We're bidding on the framework tender that supplies state technical colleges, about 1,500 sets a year. They want a six-axis collaborative robot arm for the bench, with a vacuum gripper and a stop button. Students stand right beside it, so no wiring may hang off the arm, a power cut has to leave arm and load where they are, and ISO 10218-1 applies. They also teach it by hand at the tool end, so give them five keys and some status lights there.

It has to carry 5 kg at a 900 mm working radius, tool pointing down, with the load's centre up to 80 mm off the tool face. Every joint does 180°/s, it repeats within 0.05 mm, it's IP54, and it averages 150 W. Two technicians carry the whole set, so keep it under 32 kg. The gripper lifts flat packs up to 1 kg whose height varies by 15 mm, on the room's vacuum at 0.6 bar below atmosphere.

The tool face is ISO 9409-1-50-4-M6. College benches have four M6 inserts, 10 mm deep, on a 255 x 185 mm rectangle; some colleges will use their own stands with four M8 on a 132 mm circle. Power comes from our existing cabinet: 48 V, 15 A, or 30 A for two seconds, with a braking resistor, through a size 3A rectangular plug. A college technician must get at the drive electronics with hand tools while the arm stays on the bench. We're a small robot builder. The toolroom can look after ten sets of tooling for large structural pieces, no more, and our assemblers don't crimp, so every lead comes in with its plugs on.

**Design reasoning**

**What the shoulder has to hold**

The load case that sizes everything is the arm stretched level with 5 kg at 900 mm. The load alone gives 5 x 9.81 x 0.9 = 44 N m at the shoulder. With the arm's own weight I estimate 120 N m. Swinging the tool outward is worse: the load's centre then lies up to 1,002 mm out, which adds 5 N m. So the shoulder holds about 125 N m, and what it has beyond that is for acceleration.

I make shoulder, elbow and first wrist axis parallel, 427 and 357 mm apart, with the last wrist axis another 116 mm on. That adds up to 900 mm from the shoulder to the tool's axis, with the tool pointing down. A wrist with three axes through one point is easier to compute, but it nests one joint inside another and needs special housings. Stepped out, all three wrist joints are the same module, and the last two use the same housing. The price is that the wrist swings in the plane of the upper arm, so the elbow stops at 160° either way. The other joints get a full turn each way.

**Two sizes of joint**

One module for all six joints would be simplest. But reducer, motor, brake and encoders weigh 2.32 kg in a large joint and 0.64 kg in a small one. Three large ones in the wrist add 5 kg at 0.78 m or more, or 39 N m, and the shoulder would then hold over 160 N m. So there are two sizes, three of each.

For gearing I compare planetary and strain wave sets. Three arc minutes of backlash is 0.79 mm at 900 mm, which rules out the planetary set against 0.05 mm. The strain wave sets are sizes 25 and 14, 100:1. I hold the flexspline and take the output from the circular spline, so the motor turns 101 times for one turn of the joint.

- **Large reducer:** it bears 140 N m as a lasting load and 204 N m at start and stop, against 125 N m held. Its rating at 2,000 rpm is only 87 N m, so long work at full stretch cuts life to about (87/125)³ = 34% of the rated. The buyer has to say how many hours it must last. The next size, 142 mm across, doesn't fit a 122 mm barrel.
- **Small reducer:** it bears 14 N m lasting. With the load's centre 80 mm off the face, its lever about the first wrist axis is √(116² + 185²) = 218 mm, or 10.7 N m. The wrist's own weight comes on top, with 3.3 N m left for it.
- **Motors:** 2.4 N m x 101 x 0.75 = 182 N m for the large joint and 0.42 x 101 x 0.64 = 27 N m for the small one, for good. Full speed is 30 x 101 = 3,030 rpm.
- **Brakes:** on the motor shaft, 2.2 N m holds 222 N m at the joint and 0.4 N m holds 40. On the output side the shoulder would need a brake of over 125 N m. All six take 45 W to lift, nearly a third of the 150 W, so the drives then hold them at a quarter of that.

Each joint has two encoder rings, one on the motor and one on the output, both under one reader at the rear. A 20-bit step is 2π x 900 / 2²⁰ = 0.005 mm at full radius.

**Castings and their seams**

The links are A356, gravity die cast, all but the base over sand cores, then machined and painted. Pressure die casting would give thinner walls, but a plain sand core doesn't survive it, and the T-shaped housings need one behind their branches. The two upper arm barrels are alike and so are the two wrist housings, so ten castings need eight sets of tooling.

The upper arm narrows to 86.4 mm with a 5 mm wall. At 204 N m its waist sees 204,000 / 24,600 = 8 MPa, against about 60 in fatigue, so strength doesn't decide. Taking the waist section over the whole length, 125 N m bends it by 0.15 mm at the elbow.

Where links meet, an axial bolt circle would need a flange outside the barrel or a driver inside it. Instead a spigot enters a neck, a pin in a slot clocks it, and a ring of radial screws holds it under a silicone band. Sixteen M4 at 4.8 kN, with friction of 0.15 at 51 mm radius, hold 587 N m. The upper arm's twenty M3 at 2.4 kN hold 367 N m in twist. Bent by 204 N m, that seam tips about its neck's edge, and the ten screws on the far side alone hold 10 x 360 x 0.086 = 310 N m.

**Finished leads through turning joints**

Everything in a joint sits round a hollow axis: output flange, reducer, motor, brake, encoders, drive board. A steel tube turns with the output and carries the wires, with a 14 mm bore in the large joints and 10 mm in the small ones. The XT30 power plug is 11.4 mm across its corners and the Micro-Fit plug 8.7 mm, so leads go through finished, one plug at a time. A slit rubber bung and grommet grip them at the ends, and the wires twist only in between. Motor, brake and encoder leads lie in open slots for the same reason.

Braking joints push current back to the cabinet. Each drive board therefore has a surge diode that clamps at 94 V, and the parts it guards are rated for 100 V. Two stop lines run beside the bus, and either one closes every brake without a processor.

The module is built and run on the bench, slid into its barrel from the mouth and screwed down. The output flange follows, then the board from the rear. Links are joined from the base outward at mid travel. For service, a blade lifts the dish off its foam tape, three screws free the cap, and the board lies open. The slanted seam of the cap gives hands more room on one side.

**Bench, tool and keys**

A foot cast to reach the bench inserts would carry that width onto the stands too. So the base has the 132 mm circle, and a separate 10 mm aluminium plate takes it to 255 x 185 mm. Tipped by 204 N m toward a corner, the bench screw opposite pulls 204 x 0.315 / (2 x 0.185 x 0.255) = 681 N.

A single 25 mm cup pulls 60,000 Pa x π/4 x 0.022² = 23 N, only 2.3 times the weight of a 1 kg pack, which could also spin on it. Two cups 76 mm apart pull 46 N. Their sprung stems give 20 mm each. The keys and four lamps sit in the cap at the back of the last joint, opposite the tool.

**Check against the brief**

Four things asked for below aren't in the model yet, and each holds up its release: the gripper's valves, the safety-rated limits, the safety controls for teaching by hand and a way to move the arm without power.

- **5 kg at 900 mm:** not shown yet. My estimate of 125 N m is under the reducer's 140, but over its rated 87 and only 5% under the drives' lasting 132. The arm's moment must be summed from its pieces before release; above 132, the drives need more lasting current. From the base's own axis the tool reaches 911 mm.
- **Load 80 mm off the face:** not shown yet. The load alone takes 10.7 of the small reducer's lasting 14 N m, over its rated 10; the wrist's share and the life left have to be worked out. The cups end 176.5 mm off the face, so the gripper isn't for 5 kg.
- **180°/s:** to be tested. The large motors are wound for 3,300 rpm at 48 V, so full speed needs 48 x 3,030 / 3,300 = 44.1 V and leaves 3.9 V for the supply cable, the leads and the drop in the windings, which has to be worked out. A winding for 3,100 rpm would leave 1.1 V, and 5 m of cable with 1 mm² to each of its three pins a pole takes 28 x 10 x 0.0178 / 3 = 1.7 V. The faster winding takes more phase current, so the drives' limit of 21 A gives 192 N m instead of 204, and their lasting 14.5 A gives 132. Whether the 67 N m above the 125 held are enough for acceleration must be tested.
- **0.05 mm, IP54, 150 W:** to be tested. Lip seals, gaskets squeezed by 35% and bonded covers are there for IP54.
- **Mass:** met, 27.4 kg of the 32, with plate, gripper and stop button.
- **Power cut:** met for the arm, as every brake holds more than its joint's load, but missed for a pack on the cups, which stays only while the room's vacuum does. It needs a check valve near the cups, and a test must show whether leaky packs also need a vacuum tank.
- **ISO 10218-1:** missed so far, and to be assessed. There are no hard stops; software keeps the ranges. With students beside it, range, speed and contact force need safety-rated limits that trip the stop lines, and these may slow it. Closed brakes can keep a student pinned, so one person must be able to move the arm off without power. Teaching by hand also calls for an enabling device and an emergency stop at the tool end, which has only the keys. How the limits are sensed, where these two controls sit and how the brakes are freed has to be worked out.
- **Wiring:** met for electrics, if the release valve's lead is fixed close along the gripper. The vacuum hoses come from outside.
- **Keys and lights:** met, with five and four.
- **Gripper:** met for lifting, with 4.6 times the pack's weight and 20 mm of stroke, but missed for letting a pack go. The valve for that must sit on the cups' side of the check valve, shut off the room's vacuum while it lets air in, and let none in without power. Which valves do this, where they sit and how their hoses and lead run has to be worked out.
- **Tool face, bench and stands:** met in size, with the M6 screws 8.2 mm deep in the 10 mm inserts. Whether the inserts bear the 681 N has to be asked of the buyer.
- **Cabinet:** met. All joints at rated torque and full speed take 28 A, 8 A of it for each large one, which the cabinet gives for two seconds only. At peak torque two large joints alone would take 2 x 8 x 192 / 87 = 35 A. So the controller holds all joints to 30 A, and after two seconds to 15 A, which slows hard starts at speed and long moves under full load.
- **Service:** met, but each opened dish or panel needs new tape. The button panel over the sixth joint has the dishes' notch for a blade. Its rim stands 1.3 mm above the cap, which leaves 1 mm of the panel above the notch; a rim of 0.8 mm would leave only 0.5 mm.
- **Tooling:** met, eight sets of the ten, none casting over 3,000 pieces a year.
- **No crimping:** met. The tool socket's plug doesn't pass the socket's hole, so the lead's maker gets the tool flange, screws the socket in and then puts the plug on. The flange comes in with its lead finished.

design.py (build123d, millimetres) builds the pieces and their assembly, and ends with product, the parts list, where each made piece names the folder of its shop programs. Its other words: bodies: what moves as one, the first standing still; joins: how the copies of a body hold; joints: a tree, each at 0 in the pose drawn; stops: copies that meet at the end of a range; couples: gears, screws, belts and cables; springs: their two ends; cables: drawn only; order: each copy with the way it comes from, and how far; show: about six seconds of the product at work; stands: false if it is held, hung or bolted down; mounted: what a wall, door or bench holds; yearly: how many are made in a year; spec: the ratings, loads, sizes and flows of such a product; drives: what moves each axis; tools: tool points with their payload. Part 1 of 3:

FILE: design.py
"""Six-axis collaborative arm, 5 kg at 900 mm, on its table plate and with a twin suction tool."""

import functools
import math
from collections import namedtuple

from build123d import *


# ---- Axes and pose
SHOULDER_HEIGHT = 147  # mounting face to J2
UPPER_ARM = 427  # J2 to J3
FOREARM = 357  # J3 to J4
WRIST_OFFSET = 141  # J1 to J5, along J4
FLANGE_REACH = 105  # J5 to the flange face
BASE_TURN = 2  # degrees between the base and the plane of the arm
FOREARM_DROP = 24.2  # degrees below level
RATIO = 101  # 100:1 strain wave set with its flexspline held

# ---- Fits and fasteners
LEAD_IN = 0.5
EDGE = 0.3
SLIP = 0.04  # comes off each pilot
MILLED_SLIP = 0.1  # comes off a pilot in the milled bore of a casting
CLOSE = 0.01  # comes off the short pilots that centre a wave generator: transition fits, which their screws draw home
BOND = 0.05  # glue gap on a diameter
RING_BOND = 0.02  # retaining compound round the locating bearing
JOURNAL_GRIP = 0.01  # ground to k5 or m5 under a bearing's inner ring
PITCH = {2: 0.4, 2.5: 0.45, 3: 0.5, 4: 0.7, 5: 0.8, 6: 1.0, 8: 1.25}
CLEARANCE = {2: 2.4, 2.5: 2.9, 3: 3.4, 4: 4.5, 6: 6.6, 8: 9}
COUNTERBORE = {3: 6.5, 4: 8, 6: 11}  # DIN 974-1
CAP_HEAD = {2: (3.8, 1.5), 2.5: (4.5, 2), 3: (5.5, 2.5), 4: (7, 3), 6: (10, 5), 8: (13, 6)}  # ISO 4762: head, key
BUTTON_HEAD = {3: (5.7, 1.65, 2), 4: (7.6, 2.2, 2.5)}  # ISO 7380: head, height, key
DRILL_POINT = 0.3  # length of a 118 degree point, in diameters

# ---- Seams: a neck takes a spigot, a pin in a slot clocks it, a ring of radial screws holds it, and a band hides both
SEAM_GAP = 0.5
BAND_T, BAND_STRETCH = 1.5, 1.5  # a band is moulded so much under its diameter, lies flush once stretched and still grips when warm
POCKET_R = 2.2
SEAM_PIN_L, SEAM_PIN_PLAY = 10, 0.02  # the pin is as thick as the screws, and stands half out of the spigot
NECK_SEAT = 10  # length of a neck's bore
Neck = namedtuple("Neck", "d bore length band screw screw_length count screw_z")
LARGE_NECK = Neck(118, 102, 9, 8, 4, 10, 16, 4.5)
SMALL_NECK = Neck(82, 67, 9, 8, 3, 8, 8, 4.5)
UPPER_ARM_NECK = LARGE_NECK._replace(length=6.5, band=6.2, screw=3, count=20, screw_z=3.5)
FOREARM_NECK = SMALL_NECK._replace(length=6.5, band=6.2, screw_length=10, count=14, screw_z=3.5)

# ---- Common to both joint sizes
SEAM_SEAL_W = 5
SHAFT_SEAL_W = 4
TUBE_SEAL_W = 3  # in the nose of the motor shaft, on the cable tube: it keeps the grease from the brake and the encoders
TUBE_STOP = 1  # lip of the output flange in front of the cable tube
BRIM_T = 5
FLEX_WALL = 0.6
ORING_CORD, ORING_GROOVE_W, ORING_GROOVE_DEPTH = 1, 1.4, 0.8
WAVE_SPRING_T = 0.7
RING_T = 2.5  # encoder rings
RING_SET_SCREW, SET_SCREW_ANGLES = (2, 4), (105, 165)  # toward the low side of the cap's seam
TUBE_FLOAT = 0.3  # of the tube bearing, as the housings warm
READER_T = 1.5
READER_ANGLE, READER_SCREW = 150, 2
COVER_TOP_T = 5
BOARD_T = 1.6
PILLAR_SCREW, PILLAR_AF, PILLAR_STUD, PILLAR_ANGLE = 3, 5.5, 6, 60
MOTOR_LEAD_PITCH = 3.5
LEAD_SLOT_W = 11
HEAT_LAND_CORNER, HEAT_PAD_T, HEAT_PAD_INSET = (-9, -5), 3, 0.5  # the land fills the cover's quadrant beyond that corner
BRAKE_LEAD_D, ENCODER_LEAD_D = 1.4, 2
GASKET_T, GASKET_GAP, GASKET_W, GASKET_INSET = 2, 1.3, 3.2, 0.2  # closed-cell foam, adhesive on the housing
PEG_D, MOULDED_PLAY = 3, 0.3
TAPE_T, TAPE_W = 0.8, 3.1  # double-sided foam tape, which holds and seals each dish
PRY_W, PRY_DEPTH, PRY_R, PRY_GAP, PRY_WALL = 8.6, 1.4, 0.8, 0.3, 1  # notch for a blade under the rim of each dish
BOARD_HOLE, WIRE_CIRCLE_R, GRIP_SQUEEZE, GRIP_LIP, BUNG_L = 12, 2.3, 0.3, 1, 5
DISH_N = 2.9  # fullness of the rounded square in each cap
DISH_T = 1.8
CAP_EDGE_R = 1.2
WELL_GAP, WELL_R = 0.7, 1.1  # at the floor of a cap's well: room for the vestige of the dish's gate, and the corner
GATE_HOLE = 6
DRAFT = 1.5
SHUT_OFF = 4  # draft of a face on which the halves of a mould shut


class Large:
    """J1 to J3. z runs from the barrel's mouth toward the cap, x along the branch."""

    name, neck = "Large", LARGE_NECK
    rows = [(0, 59, 2), (27, 60.4, 2), (55, 61, 2), (85, 60.2, 2.02), (115, 57.6, 2.12), (138.3, 53.4, 2.28)]  # z, half width, fullness
    axis_z, branch = 66.5, 77  # mouth to the branch's axis; barrel's axis to the end of the branch
    blend = (6, 5.5)  # run-out of the branch toward the mouth and toward the cap
    slant_z, slant = 108.5, 25  # the cap's seam
    crown_z = 141.2
    dish_half, dish_top, dish_depth, dish_slope = 38, 142.5, 5, 8
    wall, cap_wall = 5, 2.5
    # Output flange and cable tube
    land_d, seam_seal_d, flange_back, flange_dish_d = 105, 113, 7, 60
    tube_d, tube_bore, tube_seal_d = 17, 14, 23
    # High-torque hat-type strain wave reducer size 25 on its crossed roller bearing
    reducer_d, reducer_pcd, reducer_screw, reducer_screw_length, reducer_count = 110, 102, 4, 40, 12
    spline_d, spline_pcd, spline_z, spline_back, spline_screw_length, spline_count = 88, 77, 4, 15, 30, 16
    race_z, brim_z, brim_bore, roller, flex_d, dowel = 13, 29, 92, 3.5, 62.6, (3, 8)
    wave_z, wave_pcd, wave_screw, wave_screw_length, holding_screw = 6, 27.5, 2.5, 10, (2.5, 25)
    # Motor housing, frameless motor 85 x 23 and its shaft
    seat_z, ledge_z, motor_d, nose_d, motor_back = 39, 55, 95, 54, 72
    stator_d, stator_bore, stack_z, stack, overhang, winding_d, rotor_bore = 85, 63, 40.5, 23, 5.5, 80.6, 51
    shaft_z, shaft_bore, shaft_nose_d, shaft_seal_d, shaft_square, ring_seat_d = 11, 18, 32, 42, 21.5, 21
    front_bearing, front_z = (35, 47, 7), 27
    rear_bearing, rear_z = (25, 37, 7), 67.5
    tube_bearing, tube_set_screw = (25, 32, 4), (3, 4)
    # End plate, brake, encoders and their cover
    plate_t, plate_back, cover_d, cover_bore, cover_pcd, cover_screw, cover_screw_length = 3, 76.5, 84.6, 80, 90, 2.5, 10
    brake_d, brake_length, brake_pcd, brake_screw, brake_screw_length = 71, 15, 63, 3, 16
    motor_ring_d, output_ring_d, reader_d, reader_pcd = 48, 36, 52, 58
    heat_land = 3.5  # raised on the cover, under the six MOSFETs
    # Drive board, pillars, plugs and leads
    board_d, board_flat, pillar_r, low_pillar, high_pillar, peg_r = 98, 38, 31, 6, 17, 27
    lead_angle, lead_r, encoder_lead_r, motor_lead_d, power_wire_d, drop_x, lane = 270, 37.5, 23, 2.3, 2.6, 50, 5
    power_at, bus_at, motor_plug_r, brake_at, encoder_at = (148, 46), (195, 21), 16, (75, 41), (37, 30)  # angle and radius
    branch_power_at, branch_bus_at = (17, 2.5), (24, -10)  # x and y
    # N m: the reducer's rating at 2000 rpm, and the joint's peak. The reducer bears 140 as a lasting load, 204 at start and stop, and 369 in an emergency stop.
    # At 75% efficiency the motor gives 180 through it for good, and 192 at the drive's limit of 21 A.
    rated, peak = 87, 192


class Small:
    """J4 to J6, laid out as the large joint."""

    name, neck = "Small", SMALL_NECK
    rows = [(0, 41, 2), (24, 42.2, 2), (48, 42.7, 2), (78, 42.3, 2.01), (106, 41.3, 2.07), (130.5, 39.9, 2.17)]
    axis_z, branch = 58.5, 57
    blend = (10, 9)
    slant_z, slant = 91, 32
    crown_z = 132.3
    dish_half, dish_top, dish_depth, dish_slope = 29, 135, 4, 6
    wall, cap_wall = 4.2, 2.2
    # Output flange and cable tube
    land_d, seam_seal_d, flange_back, flange_dish_d = 70, 78, 6, 32
    tube_d, tube_bore, tube_seal_d = 12, 10, 16
    # High-torque hat-type strain wave reducer size 14 on its crossed roller bearing
    reducer_d, reducer_pcd, reducer_screw, reducer_screw_length, reducer_count = 70, 64, 3, 30, 8
    spline_d, spline_pcd, spline_z, spline_back, spline_screw_length, spline_count = 50, 44, 3.5, 11.5, 25, 8
    race_z, brim_z, brim_bore, roller, flex_d, dowel = 10, 21, 57, 2.5, 36.2, (2, 6)
    wave_z, wave_pcd, wave_screw, wave_screw_length, holding_screw = 5, 20, 2, 8, (2, 16)
    # Motor housing, frameless motor 50 x 14 and its shaft
    seat_z, ledge_z, motor_d, nose_d, motor_back = 30, 41, 58, 33, 56
    stator_d, stator_bore, stack_z, stack, overhang, winding_d, rotor_bore = 50, 35, 34, 14, 4, 45.4, 26
    shaft_z, shaft_bore, shaft_nose_d, shaft_seal_d, shaft_square, ring_seat_d = 8.5, 13, 24, 30, 15.5, 15
    front_bearing, front_z = (25, 32, 4), 24
    rear_bearing, rear_z = (17, 26, 5), 53.5
    tube_bearing, tube_set_screw = (17, 23, 4), (3, 3)
    # End plate, brake, encoders and their cover
    plate_t, plate_back, cover_d, cover_bore, cover_pcd, cover_screw, cover_screw_length = 3, 62, 49.6, 46, 54, 2, 10
    brake_d, brake_length, brake_pcd, brake_screw, brake_screw_length = 39, 12, 34, 2, 14
    motor_ring_d, output_ring_d, reader_d, reader_pcd = 34, 27, 35, 39.5
    heat_land = 0  # its bridge loses 0.2 W at the lasting load
    # Drive board, pillars, plugs and leads
    board_d, board_flat, pillar_r, low_pillar, high_pillar, peg_r = 69, 27, 19.5, 8, 25, 21
    lead_angle, lead_r, encoder_lead_r, motor_lead_d, power_wire_d, drop_x, lane = 90, 21.1, 15.5, 1.4, 1.8, 33, 3.5
    power_at, bus_at, motor_plug_r, brake_at, encoder_at = (148, 28), (210, 23), 30.2, (243, 29.5), (272, 29)
    branch_power_at, branch_bus_at = (15, 6), (15, -6)
    # N m, as above. It bears 14 as a lasting load and 70 in an emergency stop.
    # At 64% efficiency the motor gives 27 through it for good, and 36 at 5.4 A, under the drive's limit of 6 A.
    rated, peak = 10, 36


for j in (Large, Small):  # heights that follow from the stack
    j.flange_z = -SEAM_GAP - j.neck.length
    j.tube_z = j.flange_z + 5
    j.flange_floor = j.wave_z - j.wave_screw - 1
    j.brim_back = j.brim_z + BRIM_T
    j.oring_z = j.brim_back - 1 - ORING_GROOVE_W / 2
    j.shaft_seal_z = j.front_z - 1 - SHAFT_SEAL_W
    j.ledge_bore = j.motor_d + 0.2
    j.plate_hub_z = j.rear_z - LEAD_IN
    j.cover_z = j.motor_back + j.plate_t
    j.cover_seat = j.cover_z + 3
    j.brake_back = j.plate_back + j.brake_length
    j.brake_seat = j.plate_back + j.brake_screw_length - 2 * j.brake_screw
    j.holding_seat = j.seat_z - 0.5 - j.holding_screw[1]
    j.square_z = j.plate_back + 0.5
    j.ring_seat_z = j.brake_back + 0.7
    j.shaft_back = j.brake_back + 4.5
    j.ring_z = j.shaft_back + 0.5
    j.ceiling = j.ring_z + RING_T + 1 + READER_T
    j.cover_top = j.ceiling + COVER_TOP_T
    j.tube_bearing_z = j.ceiling + TUBE_FLOAT
    j.tube_back = j.cover_top + 4.5
    j.board_z = j.cover_top + j.low_pillar
    j.board_top = j.board_z + BOARD_T
    j.cap_seat = j.board_top + j.high_pillar
    j.well_z = j.cap_seat + j.cap_wall

# ---- Table plate and base
PLATE_L, PLATE_W, PLATE_T, PLATE_CORNER = 285, 220, 10, 3
PLATE_SCREW_GRID, PLATE_SCREW_L, PLATE_SCREW_SEAT = (255, 185), 12, 3.8
BENCH_Z = PLATE_SCREW_L - PLATE_SCREW_SEAT  # the plate's screws go this far into the bench
BASE_H = SHOULDER_HEIGHT - Large.axis_z - SEAM_GAP
BASE_FOOT = 10
BASE_ROWS = [(BASE_FOOT, 68, 3.1), (22, 64, 2.75), (36, 61.2, 2.35), (52, 59.8, 2.1), (BASE_H - LARGE_NECK.length, 59, 2)]
BASE_PCD, BASE_BOLT, BASE_BOLT_SEAT = 132, 8, 11
SCALLOP_R, SCALLOP_PCD = 14.1, 146
BASE_ROOM_D = 107
BASE_ROOM = [(BASE_ROOM_D, 0), (LARGE_NECK.bore + 1, BASE_H - NECK_SEAT - 2), (LARGE_NECK.bore - 3, BASE_H - NECK_SEAT)]
BASE_DOWEL, BASE_DOWEL_PCD = (6, 12), 122
BOSS_Y, BOSS_W, BOSS_H, BOSS_WALL, BOSS_BLEND = 70, 50, 52, 5, 5  # flat for the socket
SOCKET_Z, SOCKET_HOLE, SOCKET_SCREW_PITCH = 27, 22, 30  # size 3A bulkhead housing

# ---- Arm tubes: distance from the middle, radius
UPPER_ARM_L = UPPER_ARM - 2 * Large.branch
UPPER_ARM_ROWS = [(0, 43.2), (34, 44.2), (82, 50), (120, 57), (UPPER_ARM_L / 2, LARGE_NECK.d / 2)]
HUB_BRANCH = 69
FOREARM_L = FOREARM - HUB_BRANCH - Small.branch
FOREARM_ROWS = [(0, 32.8), (38, 34.4), (80, 38.5), (FOREARM_L / 2, SMALL_NECK.d / 2)]
ARM_SPIGOT, ARM_SPIGOT_WALL = 8, 7

# ---- Elbow hub
WRIST_STEP = Small.branch + SEAM_GAP + Small.axis_z  # 116 from one wrist barrel to the next
FOREARM_OFFSET = WRIST_OFFSET - WRIST_STEP
HUB_AXIS_Z = Large.branch - FOREARM_OFFSET
HUB_ROWS = [(LARGE_NECK.length, 59, 2), (33, 58.8, 2.03), (57, 57.8, 2.1), (80, 55.9, 2.2), (101, 53, 2.35)]
HUB_BLEND, HUB_SPREAD = (1.5, 6), 62
HUB_TOP, HUB_EDGE_R = 107, 5
HUB_WELL_Z = HUB_TOP - (Large.crown_z - Large.well_z)
HUB_OPENING = 44

# ---- Button cap on the last barrel
BUTTON_PILLAR = 35
BUTTON_SEAT = Small.board_top + BUTTON_PILLAR
BUTTON_WELL_Z = BUTTON_SEAT + Small.cap_wall
BUTTON_ROWS = [*Small.rows[:-1], (141.3, 39.2, 2.21)]
BUTTON_CROWN_Z, PANEL_TOP = 144.2, 145.5
BEZEL_D, BEZEL_H, KEY_D, CENTRE_KEY_D, KEY_TOP = 41, 2.5, 33, 14, 150
KEY_R, SWITCH_H, KEY_PLAY = 11, 2.5, 0.4
LAMP_R, LAMP_L, LAMP_W = 26.5, 8, 3.4
BUTTON_BOARD_W, BUTTON_BOARD_CORNER, BUTTON_LEAD_HOLE = 50, 16.5, 16

# ---- Tool ring and flange, z from the ring's neck toward the tool; the face is ISO 9409-1-50-4-M6
FLANGE_FACE = FLANGE_REACH - Small.axis_z - SEAM_GAP
TOOL_RING_H, REGISTER_D, REGISTER_H = 18, 63, 6
ISO_PCD, ISO_SCREW, ISO_RECESS_D, ISO_RECESS_DEPTH, ISO_PIN, ISO_PIN_DEPTH = 50, 6, 31.5, 6, (6, 10), 6
TOOL_ROOM_D, TOOL_ROOM_Z, TOOL_RING_BORE, TOOL_RING_PCD, TOOL_RING_COUNT = 48, 33.5, 32, 58, 6
TOOL_PILOT_D, TOOL_PILOT_Z, TOOL_PILOT_RELIEF, TOOL_DOWEL = 52, 20, 0.3, (3, 8)  # the pilot only centres, inside the one face that the screws close
TOOL_BOARD_Z, TOOL_BOARD_D, TOOL_BOARD_HOLE, TOOL_BOARD_PCD, TOOL_POWER_R, TOOL_BUS_R = 14.5, 47, 10, 39, 15, 18
TOOL_LUGS, TOOL_LUG_W, TOOL_LUG_H = 4, 5, 2.5  # the board lies on a lug at each screw, so that its pins and tracks stand clear of the metal
TOOL_SOCKET_Z, TOOL_SOCKET_D, TOOL_SOCKET_L = 29, 10, 9.5

# ---- Suction tool, z from the flange face
ADAPTER_D, ADAPTER_T, AIR_PORT_Z = 65, 12, 7
AIR_WAY_D = 3
ADAPTER_SLOT_L, ADAPTER_SLOT_W, ADAPTER_SLOT_DEPTH = ISO_PIN[0] + 2, ISO_PIN[0] + SEAM_PIN_PLAY, ISO_PIN[1] / 2
BRACKET_T, BRACKET_R, BRACKET_W = 3, 3, 50
BRACKET_BACK, BRACKET_NOSE, BRACKET_H, BRACKET_SCREW_GRID = 21, 27, 67, (12, 24)
BRACKET_DOWEL, BRACKET_DOWELS = (3, 6), [(20, 7), (-7, -20)]
STEM_PITCH, BAR_W = 76, 25
GUIDE_D, GUIDE_HOLE, GUIDE_L, NUT_AF, NUT_T = 16, 16.5, 29, 21, 4
STEM_D, STEM_HEAD_AF, STEM_HEAD_H, STEM_STROKE = 7, 12, 15, 20
SPRING_D, SPRING_WIRE, SPRING_L = 10.6, 0.8, 38
CUP_NUT_AF, CUP_NUT_H, CUP_D, CUP_H = 13, 16, 25, 22

# ---- Stop button, socket lid and plugs
STOP_AT, STOP_W, STOP_BASE_H, STOP_LID_H, STOP_KNOB_D = (-187, 180), 68, 36, 30, 40
STOP_ARCH_R, STOP_ARCH_H, STOP_DISC_D, STOP_DISC_H, STOP_COLLAR_D, STOP_COLLAR_H, STOP_GLAND_L = 16, 3.5, 60, 2, 28, 6, 20
HOOD_W, HOOD_Z, HOOD_END, GLAND_END, SUPPLY_CABLE_D = 27, 18, 52, 72, 12
LID_H, LID_RIM, LID_EYE_L, LID_AT, LID_LEAN = 18, 8, 12, (56, -74), 35
# A board socket with its keyed plug: the sections of both, their mated length, and the socket's pins and pegs (x, y, hole)
Plug = namedtuple("Plug", "socket plug mated poles pitch hole pegs lying", defaults=[None, (), False])
POWER_PLUG = Plug((11.3, 5.2), (10.2, 5), 22.5, 2, 5, 1.9, [(10, 5.5, 1), (10, -5.5, 1)], True)  # XT30PW
WRIST_PLUG = Plug((9.7, 5.8), (6.9, 5.3), 17.6, 2, 3, 1.02, [(1.96, 4.5, 1.27), (1.96, -4.5, 1.27)])  # Micro-Fit 3.0; its plug passes the wrist's tubes
WRIST_FEED_PLUG = WRIST_PLUG._replace(mated=16.6, pegs=[(4.32, 0, 3)], lying=True)
TOOL_PLUG = Plug((7.4, 5.8), (5.7, 4.1), 9.8, 2, 2.5, 1)  # JST XH
BRAKE_PLUG, BUS_PLUG, PANEL_FEED_PLUG, ENCODER_PLUG, PORT_PLUG = (Plug((3.25 + 1.25 * n, 4.2), (1.25 + 1.25 * n, 4), 7.3, n, 1.25) for n in (2, 4, 5, 6, 8))  # JST GH
Large.power_plug, Small.power_plug = POWER_PLUG, WRIST_PLUG
Large.motor_plug = Plug((13.4, 5.2), (13, 5), 22.5, 3, MOTOR_LEAD_PITCH, 1.9, [(10, 6.5, 1), (10, -6.5, 1)], True)  # MR30PW
Small.motor_plug = Large.motor_plug._replace(mated=17, hole=1.8, pegs=(), lying=False)  # MR30PB
BEND = 3.2  # radius of a cable's bends, in diameters
BUS_CABLE_D = 2.5

Holes = namedtuple("Holes", "places d depth kind pitch", defaults=[None])  # each place's z points out of the face; kind: drill, flat, tap, ream, or pin (reamed to its floor)


# ---- Sketches and features that many pieces share
def broken(corners):
    """Radius and height of each corner (diameter, z) or (diameter, z, chamfer) of a turned section."""
    spots = [Vector(c[0] / 2, c[1]) for c in corners]
    points = []
    for k, (corner, spot) in enumerate(zip(corners, spots)):
        beside = (spots[k - 1], spots[(k + 1) % len(spots)])
        points += [spot + (other - spot).normalized() * corner[2] for other in beside] if len(corner) > 2 else [spot]
    return [(round(p.X, 4), round(p.Y, 4)) for p in points]


def section(corners):
    """Half section of a round piece, for a revolve about z."""
    with BuildSketch(Plane.XZ) as sketch:
        with BuildLine():
            Polyline(*broken(corners), close=True)
        make_face()
    return sketch.sketch


def turned(corners):
    """A round solid about z, to be placed and then added or cut."""
    return Solid.revolve(section(corners).face(), 360, Axis.Z)


def ring_section(bore, d, z0, z1):
    return section([(bore, z0), (d, z0), (d, z1), (bore, z1)])


def block(width, corner, z):
    with BuildSketch(Plane.XY.offset(z)) as sketch:
        RectangleRounded(width, width, corner)
    return sketch.sketch


def rounded_square(z, half, fullness):
    """A level face between a circle (fullness 2) and a square."""
    points = []
    for k in range(48):
        c, s = -math.cos(k * math.tau / 48), -math.sin(k * math.tau / 48)
        r = half / (abs(c) ** fullness + abs(s) ** fullness) ** (1 / fullness)
        points.append(Vector(r * c, r * s, z))
    return Face(Wire([Edge.make_spline(points, periodic=True, parameters=list(range(49)))]))


def barrel(rows, wall=0.0):
    """A smooth solid through rows (z, half width, fullness), or the room inside its wall."""
    with BuildPart() as body:
        loft([rounded_square(z, half - wall, n) for z, half, n in rows])
    return body.part


def drafted(z0, z1, half, draft=DRAFT):
    """The caps' rounded square as a plug that widens from z0 to z1."""
    return barrel(sorted([(z0, half, DISH_N), (z1, half + abs(z1 - z0) * math.tan(math.radians(draft)), DISH_N)]))


def rounding(row, rise, spread):
    """Rows that turn a barrel's wall from this row nearly level: up or down by rise, out or in by spread."""
    z, half, n = row
    return [(z + rise * math.sin(math.radians(a)), half + spread * (1 - math.cos(math.radians(a))), n) for a in (0, 28, 56, 84)]


def crown(row, edge, top, well):
    """What closes a barrel above its last row: a rounded edge, and a face that rises to the well."""
    rim = rounding(row, edge, -edge)
    return [barrel(rim), barrel([rim[-1], (top, well, DISH_N)])]


def tee(rows, axis_z, d, reach, blend, spread=84):
    """A barrel out of which a round branch flows along x. The blend spreads so many degrees to each side."""
    faces = barrel(rows).faces().sort_by(SortBy.AREA)
    flank, ribs = faces[-1], []
    for k in range(72):
        c, s = -math.cos(k * math.tau / 72), math.sin(k * math.tau / 72)
        turn = math.radians(spread) * s
        ray = Axis((0, 0, axis_z + (d / 2 + blend[0] + (blend[1] - blend[0]) * (1 + c) / 2) * c), (math.cos(turn), math.sin(turn), 0))
        foot, normal = max(flank.find_intersection_points(ray), key=lambda hit: hit[0].dot(ray.direction))
        end = Vector(reach, d / 2 * s, axis_z + d / 2 * c)
        lead = foot + (end - foot - normal * (end - foot).dot(normal)) * 0.45
        ribs.append((foot, lead, end - Vector((end.X - lead.X) / 2, 0, 0), end))
    hoops = []
    for t in (k / 6 for k in range(7)):
        points = [a * (1 - t) ** 3 + b * 3 * t * (1 - t) ** 2 + c * 3 * t * t * (1 - t) + e * t**3 for a, b, c, e in ribs]
        hoops.append(Wire([Edge.make_spline(points, periodic=True, parameters=list(range(73)))]))
    flow = Shell.make_loft(hoops).face()
    mouth, saddle = flow.edges().filter_by(lambda edge: edge.is_closed).sort_by(SortBy.LENGTH)
    return Solid(Shell([*faces[:-1], flank.make_holes([Wire([saddle])]), flow, Face(Wire([mouth]))])).fix()


def circle_of(pcd, count, z, start=0.0, down=False):
    """Places on a bolt circle, on a face that looks up or down."""
    return [Rot(0, 0, start + k * 360 / count) * Pos(pcd / 2, 0, z) * Rot(180 * down, 0, 0) for k in range(count)]


def around(d, count, z, start=0.0):
    """Places round a rim, looking outward."""
    return [Rot(0, 0, start + k * 360 / count) * Pos(d / 2, 0, z) * Rot(0, 90, 0) for k in range(count)]


def pilot(holes):
    """Diameter and full depth of the drill that makes a hole, or that goes before its tap or reamer."""
    if holes.kind == "tap":
        pitch = holes.pitch or PITCH[holes.d]
        return round(holes.d - pitch, 2), holes.depth + 2.5 * pitch
    if holes.kind in ("ream", "pin"):
        return round(holes.d - 0.1, 1), holes.depth + 0.8 * (holes.kind == "ream")
    return holes.d, holes.depth


def drill(hole_list):
    """Cuts the holes into the piece that is being built."""
    for holes in hole_list:
        d, depth = pilot(holes)
        corners = [(0, 0), (holes.d, 0), (holes.d, -holes.depth)]
        corners += [(d, -holes.depth), (d, -depth)] if depth > holes.depth else []
        corners += [(0, -depth - (holes.kind != "flat") * DRILL_POINT * d)]
        cutter = turned(corners)
        add([place * cutter for place in holes.places], mode=Mode.SUBTRACT)


def branch_end(axis_z, reach):
    """The end of a branch, with z pointing out of it."""
    return Plane((reach, 0, axis_z), x_dir=(0, 0, -1), z_dir=(1, 0, 0)).location


def neck_stub(neck):
    """A solid neck below z = 0, slimmer than its link by the band."""
    d = neck.d - 2 * BAND_T
    return turned([(0, -neck.length), (d, -neck.length), (d, 0), (0, 0)])


def neck_bore(neck):
    corners = [(0, -NECK_SEAT - 3), (neck.bore, -NECK_SEAT - 3), (neck.bore, -EDGE), (neck.bore + 2 * EDGE, 0), (0, 0)]
    return turned(corners)


def neck_seat_d(neck):
    """Across the seats of the radial screws, whose heads lie just under the band."""
    return neck.d - 2 * (BAND_T + neck.screw + 0.2)


def neck_screws(neck):
    return around(neck_seat_d(neck), neck.count, -neck.screw_z, 180 / neck.count)


def pocket_width(neck):
    return CAP_HEAD[neck.screw][0] + 2 * POCKET_R + 0.1


def pocket_depth(neck):
    return min(neck.screw_z + CAP_HEAD[neck.screw][0] / 2 + 0.3, neck.length)


def pin_slot_depth(neck):
    return neck.screw_z + neck.screw / 2 + 0.5


def pin_slot(neck):
    """The slot that takes the spigot's pin, with a lead-in at the neck's end."""
    half, depth = (neck.screw + SEAM_PIN_PLAY) / 2, pin_slot_depth(neck)
    side = [(half, -depth), (half, -EDGE), (half + EDGE, 0)]
    with BuildPart() as slot:
        with BuildSketch(Plane.YZ.offset(neck.bore / 2 - 1)):
            Polygon(*side, *((-y, z) for y, z in reversed(side)), align=None)
        extrude(amount=(neck.d - neck.bore) / 2)
    return slot.part


def seam_pin(neck):
    """The foot of that pin, between two screws."""
    return around(neck.bore - SEAM_PIN_L, 1, -neck.screw_z)


def neck_pockets(neck, at):
    """Pockets for the heads and the slot for the pin, milled in from the neck's end."""
    pocket = Solid.extrude(block(pocket_width(neck), POCKET_R, 0).face(), (0, 0, -pocket_depth(neck)))
    places = circle_of(neck_seat_d(neck) + pocket_width(neck), neck.count, 0, 180 / neck.count)
    return [at * pin_slot(neck), *(at * place * pocket for place in places)]


def neck_holes(neck, at):
    return [Holes([at * seat for seat in neck_screws(neck)], CLEARANCE[neck.screw], (neck_seat_d(neck) - neck.bore) / 2 + 1, "drill")]


def spigot_holes(neck, at, depth):
    return [
        Holes([at * place for place in around(neck.bore, neck.count, -neck.screw_z, 180 / neck.count)], neck.screw, depth, "tap"),
        Holes([at * place for place in around(neck.bore, 1, -neck.screw_z)], neck.screw, SEAM_PIN_L / 2, "pin"),
    ]


def slant_plane(j, lift=0.0):
    """The seam between a housing and its cap."""
    a = math.radians(j.slant)
    return Plane((0, 0, j.slant_z), x_dir=(math.cos(a), 0, math.sin(a)), z_dir=(-math.sin(a), 0, math.cos(a))).offset(lift)


def pillar_places(j, z):
    return circle_of(2 * j.pillar_r, 3, z, PILLAR_ANGLE)


def peg_places(j, z):
    return circle_of(2 * j.peg_r, 3, z)


# ---- Table plate and base
PLATE_CORNERS = [Pos(0, 0, PLATE_T) * place for place in GridLocations(*PLATE_SCREW_GRID, 2, 2).local_locations]
BASE_NECK_AT = Pos(0, 0, BASE_H)
SOCKET_AT = Plane((0, -BOSS_Y, SOCKET_Z), x_dir=(1, 0, 0), z_dir=(0, -1, 0)).location


def table_plate_holes():
    return [
        Holes(PLATE_CORNERS, CLEARANCE[6], PLATE_T + 0.5, "drill"),
        Holes(PLATE_CORNERS, COUNTERBORE[6], PLATE_T - PLATE_SCREW_SEAT, "flat"),
        Holes(circle_of(BASE_PCD, 4, PLATE_T, 45), BASE_BOLT, PLATE_T + 2.5, "tap"),
        Holes(circle_of(BASE_DOWEL_PCD, 2, PLATE_T), BASE_DOWEL[0], BASE_DOWEL[1] / 2, "ream"),
    ]


def make_table_plate():
    with BuildPart() as plate:
        with BuildSketch():
            RectangleRounded(PLATE_L, PLATE_W, PLATE_CORNER)
        extrude(amount=PLATE_T)
        chamfer(plate.edges().group_by(Axis.Z)[-1], LEAD_IN)
        drill(table_plate_holes())
        mouths = plate.edges().filter_by(GeomType.CIRCLE).group_by(Axis.Z)[-1]
        chamfer(mouths.group_by(SortBy.RADIUS)[-1], EDGE)
    return plate.part


def arch(y, width, height, lean):
    """An upright section of the socket's boss."""
    with BuildSketch(Plane.XZ.offset(y)) as sketch:
        Trapezoid(width, height, 90 - lean, align=(Align.CENTER, Align.MIN))
        fillet(sketch.vertices().group_by(Axis.Y)[-1], 0.36 * width)
    return sketch.sketch


@functools.cache
def base_skin(stock=0.0):
    """The flared foot with its boss and four scallops; stock stays on the faces that are machined."""
    z, half, n = BASE_ROWS[0]
    with BuildPart() as skin:
        add(barrel([(0, half + 0.4, n), (z, half, n)]))
        add(barrel(BASE_ROWS))
        loft([arch(BOSS_Y + 2, BOSS_W, BOSS_H, 2), arch(BOSS_Y - 12, BOSS_W + 10, BOSS_H + 5, 4), arch(BOSS_Y - 26, BOSS_W + 26, BOSS_H + 15, 6)])
        fillet(skin.edges(Select.NEW), BOSS_BLEND)
        split(bisect_by=Plane((0, -BOSS_Y - stock, 0), z_dir=(0, 1, -stock / BASE_H / 2)))
        with Locations(circle_of(SCALLOP_PCD, 4, BASE_BOLT_SEAT + 1, 45)):
            Cone(SCALLOP_R, SCALLOP_R + 0.75, BASE_H, align=(Align.CENTER, Align.CENTER, Align.MIN), mode=Mode.SUBTRACT)
    return skin.part


def boss_room():
    """The boss is cored out from inside."""
    with BuildPart() as room:
        with BuildSketch(Plane.XY.offset(-2)):
            with Locations((0, -BASE_ROOM_D / 2)):
                RectangleRounded(BOSS_W - 10, 2 * (BOSS_Y - BOSS_WALL) - BASE_ROOM_D, 6)
        extrude(amount=BOSS_H - 8, taper=2)
    return room.part


def base_holes():
    return neck_holes(LARGE_NECK, BASE_NECK_AT) + [
        Holes(circle_of(BASE_PCD, 4, 0, 45, down=True), CLEARANCE[BASE_BOLT], BASE_BOLT_SEAT + 2, "drill"),
        Holes(circle_of(BASE_PCD, 4, BASE_BOLT_SEAT + 1, 45), 14, 1, "flat"),
        Holes(circle_of(BASE_DOWEL_PCD, 2, 0, down=True), BASE_DOWEL[0] + SLIP, BASE_DOWEL[1] / 2 + 1, "ream"),
        Holes([SOCKET_AT], SOCKET_HOLE, BOSS_WALL + 3, "drill"),
        Holes([SOCKET_AT * place for place in circle_of(SOCKET_SCREW_PITCH, 2, 0, 90)], 3, 6.5, "tap"),
    ]


def make_base():
    with BuildPart() as base:
        add(base_skin())
        add(BASE_NECK_AT * neck_stub(LARGE_NECK))
        revolve(section([(0, 0), *BASE_ROOM, (0, BASE_ROOM[-1][1])]), Axis.Z, mode=Mode.SUBTRACT)
        add([BASE_NECK_AT * neck_bore(LARGE_NECK), *neck_pockets(LARGE_NECK, BASE_NECK_AT), boss_room()], mode=Mode.SUBTRACT)
        drill(base_holes())
    return base.part


# ---- T-shaped joint housings
@functools.cache
def housing_skin(j, neck):
    return tee(j.rows, j.axis_z, neck.d, j.branch - neck.length, j.blend)


def branch_room(neck, wall, length, stock):
    """The cored passage behind a neck."""
    wide, throat = neck.d - 2 * wall, neck.bore - 2 * stock - 1
    corners = [(0, -length), (wide, -length), (wide, -NECK_SEAT - 5), (neck.bore + 1, -NECK_SEAT - 2), (throat, -NECK_SEAT), (throat, 0), (0, 0)]
    return turned(corners)


def housing_room(j, neck, stock=0.0):
    """The hollow of a housing: seal seat, reducer seat, tapped ledge, motor room and branch."""
    ledge_bore, seat, seal = j.ledge_bore - 2 * stock, j.reducer_d - 2 * stock, j.seam_seal_d
    mouth = [(seal + 2 * EDGE, 0), (seal, EDGE), (seal, SEAM_GAP + SEAM_SEAL_W), (seat, SEAM_GAP + SEAM_SEAL_W, EDGE)]
    inside = [(2 * (half - j.wall), z) for z, half, n in j.rows[3:]]
    corners = [(0, 0), *([(seat, 0)] if stock else mouth), (seat, j.seat_z - stock, stock) if stock else (seat, j.seat_z), (ledge_bore, j.seat_z - stock), (ledge_bore, j.ledge_z)]
    corners += [(inside[0][0], j.ledge_z, 3), *inside, (0, inside[-1][1])]
    with BuildPart() as room:
        add(branch_end(j.axis_z, j.branch) * branch_room(neck, j.wall + 0.5, j.branch, stock))
        revolve(section([(0, 0), (j.reducer_d + 8, 0), (j.reducer_d + 8, j.ledge_z, 3), (0, j.ledge_z)]), Axis.Z, mode=Mode.SUBTRACT)
        revolve(section(corners), Axis.Z)
    return room.part


def housing_holes(j, neck):
    through = j.ledge_z - j.seat_z + 3 * PITCH[j.reducer_screw]
    return neck_holes(neck, branch_end(j.axis_z, j.branch)) + [
        Holes(circle_of(j.reducer_pcd, j.reducer_count, j.seat_z, down=True), j.reducer_screw, through, "tap"),
        Holes(circle_of(j.reducer_pcd, 1, j.seat_z, 180 / j.reducer_count, down=True), j.dowel[0], j.dowel[1] / 2 + EDGE, "pin"),
    ]


def housing(j, neck):
    end = branch_end(j.axis_z, j.branch)
    with BuildPart() as shell:
        add(housing_skin(j, neck))
        split(bisect_by=slant_plane(j), keep=Keep.BOTTOM)
        add(end * neck_stub(neck))
        add(housing_room(j, neck), mode=Mode.SUBTRACT)
        add([end * neck_bore(neck), *neck_pockets(neck, end)], mode=Mode.SUBTRACT)
        drill(housing_holes(j, neck))
    return shell.part


def make_shoulder_housing():
    return housing(Large, LARGE_NECK)


def make_upper_arm_barrel():
    return housing(Large, UPPER_ARM_NECK)


def make_forearm_barrel():
    return housing(Small, FOREARM_NECK)


def make_wrist_housing():
    return housing(Small, SMALL_NECK)


# ---- Elbow hub
HUB_NECK_AT = Rot(180, 0, 0)
HUB_BRANCH_AT = branch_end(HUB_AXIS_Z, HUB_BRANCH)


@functools.cache
def hub_skin():
    with BuildPart() as skin:
        add(tee(HUB_ROWS, HUB_AXIS_Z, FOREARM_NECK.d, HUB_BRANCH - FOREARM_NECK.length, HUB_BLEND, HUB_SPREAD))
        add(crown(HUB_ROWS[-1], HUB_EDGE_R, HUB_TOP, Large.dish_half))
    return skin.part


def hub_well():
    return drafted(HUB_WELL_Z, HUB_TOP + 2, Large.dish_half + 0.8)


def hub_room(stock=0.0):
    """The hub's hollow with the well for its cover."""
    throat, roof = LARGE_NECK.bore - 2 * stock - 1, HUB_WELL_Z - Large.wall
    inside = [(2 * (half - Large.wall), z) for z, half, n in HUB_ROWS[1:4]]
    corners = [(0, 0), (throat, 0), (throat, NECK_SEAT), (LARGE_NECK.bore + 1, NECK_SEAT + 2), (inside[0][0], NECK_SEAT + 5), *inside]
    corners += [(inside[-1][0] - 2, roof, 3), (HUB_OPENING, roof), (HUB_OPENING, HUB_TOP), (0, HUB_TOP)]
    with BuildPart() as room:
        revolve(section(corners), Axis.Z)
        add(HUB_BRANCH_AT * branch_room(FOREARM_NECK, Large.wall, HUB_BRANCH / 2, stock))
        add(hub_well())
    return room.part


def hub_holes():
    pegs = Holes(peg_places(Large, HUB_WELL_Z), PEG_D, Large.wall + 1, "drill")
    return neck_holes(LARGE_NECK, HUB_NECK_AT) + neck_holes(FOREARM_NECK, HUB_BRANCH_AT) + [pegs]


def make_elbow_hub():
    with BuildPart() as hub:
        add(hub_skin())
        add([HUB_NECK_AT * neck_stub(LARGE_NECK), HUB_BRANCH_AT * neck_stub(FOREARM_NECK)])
        add(hub_room(), mode=Mode.SUBTRACT)
        add([HUB_NECK_AT * neck_bore(LARGE_NECK), HUB_BRANCH_AT * neck_bore(FOREARM_NECK)], mode=Mode.SUBTRACT)
        add(neck_pockets(LARGE_NECK, HUB_NECK_AT) + neck_pockets(FOREARM_NECK, HUB_BRANCH_AT), mode=Mode.SUBTRACT)
        drill(hub_holes())
    return hub.part


# ---- Waisted arm tubes, about z with their middle at the origin
def waist(rows, wall=0.0):
    """Half section of a waisted tube's skin, or of the room inside its wall."""
    points = [(r - wall, -z) for z, r in rows[:0:-1]] + [(r - wall, z) for z, r in rows]
    with BuildSketch(Plane.XZ) as sketch:
        with BuildLine():
            Spline(*points)
            Polyline(points[-1], (0, points[-1][1]), (0, points[0][1]), points[0])
        make_face()
    return sketch.sketch


def arm_ends(rows):
    """Where the necks meet a tube, with z pointing into the tube."""
    return [Pos(0, 0, -rows[-1][0]), Pos(0, 0, rows[-1][0]) * Rot(180, 0, 0)]


def arm_room(rows, neck, wall, past=ARM_SPIGOT):
    """The cored hollow, which narrows under both spigots."""
    end, throat = rows[-1][0], neck.bore - 2 * ARM_SPIGOT_WALL
    cone = end - wall - (neck.d - throat) / 2
    with BuildPart() as room:
        revolve(waist(rows, wall), Axis.Z)
        revolve(section([(0, wall - end), (throat, wall - end), (neck.d, -cone), (neck.d, cone), (throat, end - wall), (0, end - wall)]), Axis.Z, mode=Mode.INTERSECT)
        for side in (1, -1):
            revolve(ring_section(0, throat, side * (end - wall), side * (end + past)), Axis.Z)
    return room.part


def arm_spigot(rows, neck):
    end, d = rows[-1][0], neck.bore - MILLED_SLIP
    return [(0, end), (d, end), (d, end + ARM_SPIGOT, LEAD_IN), (0, end + ARM_SPIGOT)]


def arm_holes(rows, neck):
    return [holes for end in arm_ends(rows) for holes in spigot_holes(neck, end, ARM_SPIGOT_WALL + 2)]


def arm_tube(rows, neck, wall):
    with BuildPart() as tube:
        revolve(waist(rows), Axis.Z)
        for turn in (0, 180):
            revolve(Rot(turn, 0, 0) * section(arm_spigot(rows, neck)), Axis.Z)
        add(arm_room(rows, neck, wall), mode=Mode.SUBTRACT)
        drill(arm_holes(rows, neck))
    return tube.part


def make_upper_arm():
    return arm_tube(UPPER_ARM_ROWS, UPPER_ARM_NECK, Large.wall)


def make_forearm():
    return arm_tube(FOREARM_ROWS, FOREARM_NECK, Small.wall)


def band(neck):
    with BuildPart() as ring:
        revolve(ring_section(neck.d - 2 * BAND_T - BAND_STRETCH, neck.d - BAND_STRETCH, -neck.band, 0), Axis.Z)
    return ring.part


def make_large_joint_band():
    return band(LARGE_NECK)


def make_small_joint_band():
    return band(SMALL_NECK)


def make_upper_arm_band():
    return band(UPPER_ARM_NECK)


def make_forearm_band():
    return band(FOREARM_NECK)


# ---- Caps: a slant-cut shell with a well, whose dish hides the three screws
def well_row(j, floor, z, wall=0.0):
    """A row of the well that rises from this floor, or of its back."""
    return z, j.dish_half + WELL_GAP + wall + (z - floor) * math.tan(math.radians(DRAFT)), DISH_N


def cap_skin(j, rows, crown_z, seat):
    floor = seat + j.cap_wall
    foot = rounding(well_row(j, floor, floor + WELL_R), -WELL_R, -WELL_R)
    foot[-1] = (floor, *foot[-1][1:])
    with BuildPart() as skin:
        add([barrel(rows), *crown(rows[-1], CAP_EDGE_R, crown_z, j.dish_half)])
        add([barrel([foot[0], well_row(j, floor, crown_z + 1)]), barrel(foot[::-1])], mode=Mode.SUBTRACT)
    return skin.part


def cap_room(j, rows, crown_z, seat):
    """The inside: a level ceiling one wall under the middle of the crown, its corners rounded with half the wall."""
    (top, half, n), corner = rows[-1], j.cap_wall / 2
    z = (top + CAP_EDGE_R + crown_z) / 2 - j.cap_wall - corner
    side, back = (z, half, n), well_row(j, seat, z, j.cap_wall)
    with BuildPart() as room:
        add([barrel([*rows[:-1], side], j.cap_wall), barrel(rounding(side, corner, -corner), j.cap_wall)])
        add([barrel([well_row(j, seat, seat, j.cap_wall), back]), barrel(rounding(back, corner, corner))], mode=Mode.SUBTRACT)
    return room.part


def cap_holes(j, seat):
    floor = seat + j.cap_wall
    return [Holes(pillar_places(j, floor), CLEARANCE[PILLAR_SCREW], j.cap_wall, "flat"), Holes(peg_places(j, floor), PEG_D, j.cap_wall, "flat")]


def gate_hole(crown_z, seat):
    """The sprue stands in the middle of the well and is drilled out from inside; in the button cap, the lead passes that hole."""
    return [Holes([Pos(0, 0, seat) * Rot(180, 0, 0)], BUTTON_LEAD_HOLE if seat == BUTTON_SEAT else GATE_HOLE, crown_z - seat + 1, "drill")]


def cap(j, rows, crown_z, seat):
    with BuildPart() as shell:
        add(cap_skin(j, rows, crown_z, seat))
        split(bisect_by=slant_plane(j, GASKET_GAP))
        add(cap_room(j, rows, crown_z, seat), mode=Mode.SUBTRACT)
        drill(cap_holes(j, seat) + gate_hole(crown_z, seat))
    return shell.part


def make_large_cap():
    return cap(Large, Large.rows, Large.crown_z, Large.cap_seat)


def make_small_cap():
    return cap(Small, Small.rows, Small.crown_z, Small.cap_seat)


def make_button_cap():
    return cap(Small, BUTTON_ROWS, BUTTON_CROWN_Z, BUTTON_SEAT)


def bowl(j, grow=0.0):
    """The hollow of a dish, over the well's floor at z = 0; grown by its wall it is the underside."""
    top = j.dish_top - j.well_z
    flat, rows = j.dish_half - DISH_T - j.dish_slope, []
    for angle in (8, 24, 40, 56, 72):
        out, up = math.sin(math.radians(angle)) / math.sin(math.radians(65)), (1 - math.cos(math.radians(angle))) / (1 - math.cos(math.radians(65)))
        rows.append((top - j.dish_depth * (1 - up) - grow * math.cos(math.radians(angle)), flat + j.dish_slope * out + grow * math.sin(math.radians(angle)), DISH_N))
    return barrel(rows)


def pegs(j, top):
    """Three pegs that locate a dish in the floor of its well."""
    d = PEG_D - MOULDED_PLAY
    peg = turned([(0, -j.cap_wall), (d, -j.cap_wall, EDGE), (d, 0), (d + 0.3, top), (0, top)])
    return [place * peg for place in peg_places(j, 0)]


def dish_skin(j):
    with BuildPart() as skin:
        add(drafted(j.dish_top - j.well_z, TAPE_T, j.dish_half))
        add(bowl(j), mode=Mode.SUBTRACT)
    return skin.part


def pry_notch(j, grow=0.0, crown=0.0):
    """The notch in the skirt, which ends just above the cap's crown; grown by the wall it is the boss behind it."""
    with BuildPart() as notch:
        with BuildSketch(Plane.XY.offset(TAPE_T)):
            with Locations((j.dish_half, 0)):
                RectangleRounded(2 * (PRY_DEPTH + grow), PRY_W + 2 * grow, PRY_R + grow)
        extrude(amount=(crown or j.crown_z - j.well_z) + PRY_GAP - TAPE_T, taper=-DRAFT if grow else SHUT_OFF)
    return notch.part


def dish_room(j):
    with BuildPart() as room:
        add(drafted(j.dish_top - j.well_z - j.dish_depth, TAPE_T, j.dish_half - DISH_T + 0.2))
        add([bowl(j, DISH_T), pry_notch(j, PRY_WALL)], mode=Mode.SUBTRACT)
    return room.part

def dish_pegs(j):
    return pegs(j, j.dish_top - j.well_z - j.dish_depth - DISH_T / 2)


def dish(j):
    with BuildPart() as cover:
        add(dish_skin(j))
        add([dish_room(j), pry_notch(j)], mode=Mode.SUBTRACT)
        add(dish_pegs(j))
    return cover.part


def make_large_dish():
    return dish(Large)


def make_small_dish():
    return dish(Small)


def tape_outlines(j):
    return [rounded_square(0, j.dish_half - inset, DISH_N) for inset in (0, TAPE_W)]


def make_dish_tape(j):
    outer, inner = tape_outlines(j)
    with BuildPart() as tape:
        extrude(outer, TAPE_T, dir=(0, 0, 1))
        extrude(inner, TAPE_T, dir=(0, 0, 1), mode=Mode.SUBTRACT)
    return tape.part


def gasket_outline(j, inset):
    """The line on which the seam cuts a barrel, laid flat."""
    plane = slant_plane(j)
    face = barrel(j.rows, inset).solid().split(plane, keep=Keep.BOTTOM).faces().filter_by(plane)[0]
    return plane.to_local_coords(face)


def gasket_outlines(j):
    return [gasket_outline(j, GASKET_INSET + inset) for inset in (0, GASKET_W)]


def gasket(j):
    outer, inner = gasket_outlines(j)
    with BuildPart() as sheet:
        extrude(outer, GASKET_T, dir=(0, 0, 1))
        extrude(inner, GASKET_T, dir=(0, 0, 1), mode=Mode.SUBTRACT)
    return sheet.part


def make_large_gasket():
    return gasket(Large)


def make_small_gasket():
    return gasket(Small)


# ---- Button panel on the last cap; z = 0 is the floor of the cap's well
PANEL_H, KEY_H = PANEL_TOP - BUTTON_WELL_Z, KEY_TOP - BUTTON_WELL_Z
PANEL_UNDER = PANEL_H - DISH_T
LAMPS = [place * Rot(0, 0, 90) for place in circle_of(2 * LAMP_R, 4, PANEL_UNDER, 45)]
KEYS = [Pos(0, 0, 0), *circle_of(2 * KEY_R, 4, 0)]


def panel_notch(grow=0.0):
    """The dishes' notch, up to the crown of the button cap."""
    return pry_notch(Small, grow, BUTTON_CROWN_Z - BUTTON_WELL_Z)


def panel_room():
    with BuildPart() as room:
        add(drafted(PANEL_UNDER, TAPE_T, Small.dish_half - DISH_T + 0.2))
        add(panel_notch(PRY_WALL), mode=Mode.SUBTRACT)
    return room.part


def panel_skin():
    """The panel from outside: bezel, opening for the keys, and a groove with four lamp windows."""
    hole = KEY_D + 0.4
    with BuildPart() as skin:
        add(drafted(PANEL_H, TAPE_T, Small.dish_half))
        revolve(section([(0, PANEL_H), (BEZEL_D, PANEL_H), (BEZEL_D - 2 * BEZEL_H, PANEL_H + BEZEL_H), (0, PANEL_H + BEZEL_H)]), Axis.Z)
        revolve(section([(0, PANEL_UNDER), (hole, PANEL_UNDER), (hole + 0.3, PANEL_H + BEZEL_H), (0, PANEL_H + BEZEL_H)]), Axis.Z, mode=Mode.SUBTRACT)
        revolve(section([(2 * LAMP_R - 1.6, PANEL_H), (2 * LAMP_R, PANEL_H - 0.5), (2 * LAMP_R + 1.6, PANEL_H)]), Axis.Z, mode=Mode.SUBTRACT)
        with BuildSketch(*LAMPS):
            SlotOverall(LAMP_L, LAMP_W)
        extrude(amount=DISH_T, mode=Mode.SUBTRACT)
    return skin.part


def make_button_panel():
    with BuildPart() as panel:
        add(panel_skin())
        add([panel_room(), panel_notch()], mode=Mode.SUBTRACT)
        add(pegs(Small, PANEL_UNDER))
    return panel.part


def make_lamp_lens():
    with BuildPart() as lens:
        with BuildSketch():
            SlotOverall(LAMP_L - MOULDED_PLAY, LAMP_W - MOULDED_PLAY)
        extrude(amount=DISH_T + EDGE)
        chamfer(lens.edges().group_by(Axis.Z)[-1], EDGE)
        with BuildSketch():
            SlotOverall(LAMP_L + 1.4, LAMP_W + 1.4)
        extrude(amount=-1)  # collar under the panel
    return lens.part


def make_key_pad():
    top, skirt = KEY_H, KEY_D - 0.4
    with BuildPart() as pad:
        with BuildSketch(Plane.XY.offset(PANEL_UNDER)):  # brim under the panel, with an eye on one peg
            Circle(KEY_D / 2 + 1.5)
            with Locations((Small.peg_r - 3, 0)):
                SlotOverall(12.5, 6.5)
            with Locations((Small.peg_r, 0)):
                Circle(PEG_D / 2 + 0.25, mode=Mode.SUBTRACT)
        extrude(amount=-1)
        revolve(section([(0, BOARD_T), (skirt, BOARD_T), (KEY_D, PANEL_UNDER - 0.5), (skirt, top, 0.8), (0, top)]), Axis.Z)
        revolve(section([(0, BOARD_T), (skirt - 2.6, BOARD_T), (skirt - 3.2, top - 2.2), (0, top - 2.2)]), Axis.Z, mode=Mode.SUBTRACT)
        with Locations([Pos(0, 0, BOARD_T + SWITCH_H + KEY_PLAY) * key for key in KEYS]):  # plungers
            Cone(1.5, 1.9, top - 2 - BOARD_T - SWITCH_H, align=(Align.CENTER, Align.CENTER, Align.MIN))
        with BuildSketch(Plane.XY.offset(top)):  # hinge grooves between the five keys
            for angle in (45, -45):
                Rectangle(KEY_D + 1, 1, rotation=angle)
            Circle(CENTRE_KEY_D / 2 + 1)
            Circle(CENTRE_KEY_D / 2, mode=Mode.SUBTRACT)
        extrude(amount=-1, mode=Mode.SUBTRACT)
    return pad.part


def make_button_board():
    with BuildPart() as board:
        with BuildSketch():
            RectangleRounded(BUTTON_BOARD_W, BUTTON_BOARD_W, BUTTON_BOARD_CORNER)
            with Locations(pillar_places(Small, 0)):
                Circle(PILLAR_SCREW / 2 + 0.1, mode=Mode.SUBTRACT)
            with Locations(peg_places(Small, 0)):
                Circle(PEG_D / 2 + 0.3, mode=Mode.SUBTRACT)
        extrude(amount=BOARD_T)
    return board.part


# ---- Turned pieces of a joint, each in the size j and at its height in the barrel
def output_flange_section(j):
    spigot, front = j.neck.bore - MILLED_SLIP, j.tube_z - TUBE_STOP
    return [
        (j.tube_bore, front, EDGE), (j.flange_dish_d, front), (j.flange_dish_d, j.flange_z, LEAD_IN),
        (spigot, j.flange_z, LEAD_IN), (spigot, -SEAM_GAP), (j.land_d, -SEAM_GAP), (j.land_d, j.flange_back, LEAD_IN),
        (j.spline_d, j.flange_back, LEAD_IN), (j.spline_d, j.spline_z), (round(j.flex_d) + 2, j.spline_z),
        (round(j.flex_d) + 2, j.flange_floor), (j.tube_d, j.flange_floor, EDGE), (j.tube_d, j.tube_z), (j.tube_bore, j.tube_z),
    ]


def spline_screws(j, z, down=True):
    return circle_of(j.spline_pcd, j.spline_count, z, down=down)


def spline_dowel(j):
    return circle_of(j.spline_pcd, 1, j.spline_z, 180 / j.spline_count)


def output_flange_holes(j):
    return spigot_holes(j.neck, Pos(0, 0, -SEAM_GAP), j.neck.screw_length - 1) + [
        Holes(spline_screws(j, j.flange_z), CLEARANCE[j.reducer_screw], j.spline_z - j.flange_z + 0.5, "drill"),
        Holes(spline_screws(j, j.flange_z), COUNTERBORE[j.reducer_screw], j.reducer_screw + 0.2, "flat"),
        Holes(spline_dowel(j), j.dowel[0], j.dowel[1] / 2, "ream"),
    ]


def motor_housing_section(j):
    (outer, width), nose, spigot, bore = j.front_bearing[1:], j.shaft_seal_z - 1, j.brim_z + 2 * FLEX_WALL, j.stator_d + BOND
    return [
        (j.shaft_nose_d + 3, nose), (j.nose_d, nose, LEAD_IN), (j.nose_d, spigot), (j.brim_bore - CLOSE, spigot, LEAD_IN),
        (j.brim_bore - CLOSE, j.brim_back), (j.reducer_d - MILLED_SLIP, j.brim_back, EDGE), (j.reducer_d - MILLED_SLIP, j.seat_z, LEAD_IN),
        (j.motor_d, j.seat_z), (j.motor_d, j.motor_back, EDGE), (bore, j.motor_back, EDGE), (bore, j.stack_z),
        (j.winding_d + 2, j.stack_z), (j.winding_d + 2, j.front_z + width), (outer + RING_BOND, j.front_z + width, EDGE), (outer + RING_BOND, j.front_z),
        (j.shaft_seal_d, j.front_z), (j.shaft_seal_d, j.shaft_seal_z), (j.shaft_nose_d + 3, j.shaft_seal_z),
    ]


def cover_screws(j, z, down=False):
    return circle_of(j.cover_pcd, 4, z, 45, down)


def holding_screws(j, z):
    """Two screws that keep the reducer on the motor housing, with their holes in line, until the module is in its barrel."""
    return circle_of(j.reducer_pcd, 2, z, 90 + 180 / j.reducer_count, down=True)


def motor_housing_holes(j):
    through = j.seat_z - j.brim_back + 0.5
    return [
        Holes(circle_of(j.reducer_pcd, j.reducer_count, j.brim_back, down=True), CLEARANCE[j.reducer_screw], through, "drill"),
        Holes(circle_of(j.reducer_pcd, 1, j.brim_back, 180 / j.reducer_count, down=True), j.dowel[0] + SLIP, through, "ream"),
        Holes(holding_screws(j, j.brim_back), j.holding_screw[0], through + 0.5, "tap"),
        Holes(cover_screws(j, j.motor_back), j.cover_screw, 2 * j.cover_screw + 1, "tap"),
    ]


def shoulder_d(bearing):
    """A shoulder that touches the inner ring only."""
    return round(bearing[0] + 0.3 * (bearing[1] - bearing[0]), 1)


def motor_shaft_section(j, stock=0.0):
    """The hollow shaft, with stock for grinding on both journals and on the nose, which the front bearing clears."""
    front, rear, seat = j.front_bearing[0] + JOURNAL_GRIP + 2 * stock, j.rear_bearing[0] + JOURNAL_GRIP + 2 * stock, j.rotor_bore - BOND
    front_end, rear_end, stack_end = j.front_z + j.front_bearing[2], j.rear_z + j.rear_bearing[2], j.stack_z + j.stack
    nose, tail, ring_seat = j.shaft_nose_d - CLOSE + 2 * stock, j.rear_bearing[0] - BOND, j.ring_seat_d - SLIP
    return [
        (j.shaft_bore, j.shaft_z + TUBE_SEAL_W), (j.tube_seal_d, j.shaft_z + TUBE_SEAL_W), (j.tube_seal_d, j.shaft_z, EDGE),
        (nose, j.shaft_z, EDGE + stock), (nose, j.front_z - EDGE), (front, j.front_z - EDGE, EDGE), (front, front_end), (shoulder_d(j.front_bearing), front_end),
        (shoulder_d(j.front_bearing), j.stack_z - 2), (j.rotor_bore + 3, j.stack_z - 2, EDGE), (j.rotor_bore + 3, j.stack_z),
        (seat, j.stack_z), (seat, stack_end, LEAD_IN), (shoulder_d(j.rear_bearing), stack_end), (shoulder_d(j.rear_bearing), j.rear_z),
        (rear, j.rear_z), (rear, rear_end), (tail, rear_end + 0.5), (tail, j.ring_seat_z, EDGE),
        (ring_seat, j.ring_seat_z), (ring_seat, j.shaft_back, EDGE), (j.shaft_bore, j.shaft_back, EDGE),
    ]


def wave_screws(j, z):
    return circle_of(j.wave_pcd, 4, z, down=True)


def motor_shaft_holes(j):
    return [Holes(wave_screws(j, j.shaft_z), j.wave_screw, j.wave_z + j.wave_screw_length - j.shaft_z + 1, "tap")]


def motor_leads(j, z):
    step = math.degrees(MOTOR_LEAD_PITCH / j.lead_r)
    return [Rot(0, 0, j.lead_angle + k * step) * Pos(j.lead_r, 0, z) for k in (-1, 0, 1)]


def brake_lead(j, z):
    return Rot(0, 0, j.lead_angle + 180) * Pos(j.lead_r, 0, z)


def encoder_lead(j, z):
    return Rot(0, 0, j.lead_angle + 180) * Pos(j.encoder_lead_r, 0, z)


def lead_slots(j):
    """Angle and radius of the round ends of the two slots: for the motor's leads, and for those of brake and encoder."""
    return [(j.lead_angle, j.lead_r + 2), (j.lead_angle + 180, j.encoder_lead_r + 3.5)]


def slot_outlines(j, slots):
    """The slots are open at the rim, so that leads are laid in with their plugs on."""
    with BuildSketch() as sketch:
        for angle, r in slots:
            with PolarLocations(r + j.motor_d / 2, 1, angle):
                SlotCenterToCenter(j.motor_d, LEAD_SLOT_W)
    return sketch.sketch


def end_plate_section(j):
    outer, front, pocket = j.rear_bearing[1], j.motor_back - 2, j.rear_z + j.rear_bearing[2] + WAVE_SPRING_T
    spigot = j.stator_d + BOND - CLOSE
    return [
        (outer, j.plate_hub_z, EDGE), (outer + 6, j.plate_hub_z, EDGE), (outer + 6, front),
        (spigot, front, EDGE), (spigot, j.motor_back), (j.motor_d, j.motor_back, EDGE),
        (j.motor_d, j.cover_z, EDGE), (j.cover_bore - SLIP, j.cover_z), (j.cover_bore - SLIP, j.plate_back, EDGE),
        (outer - 4, j.plate_back), (outer - 4, pocket), (outer, pocket),
    ]
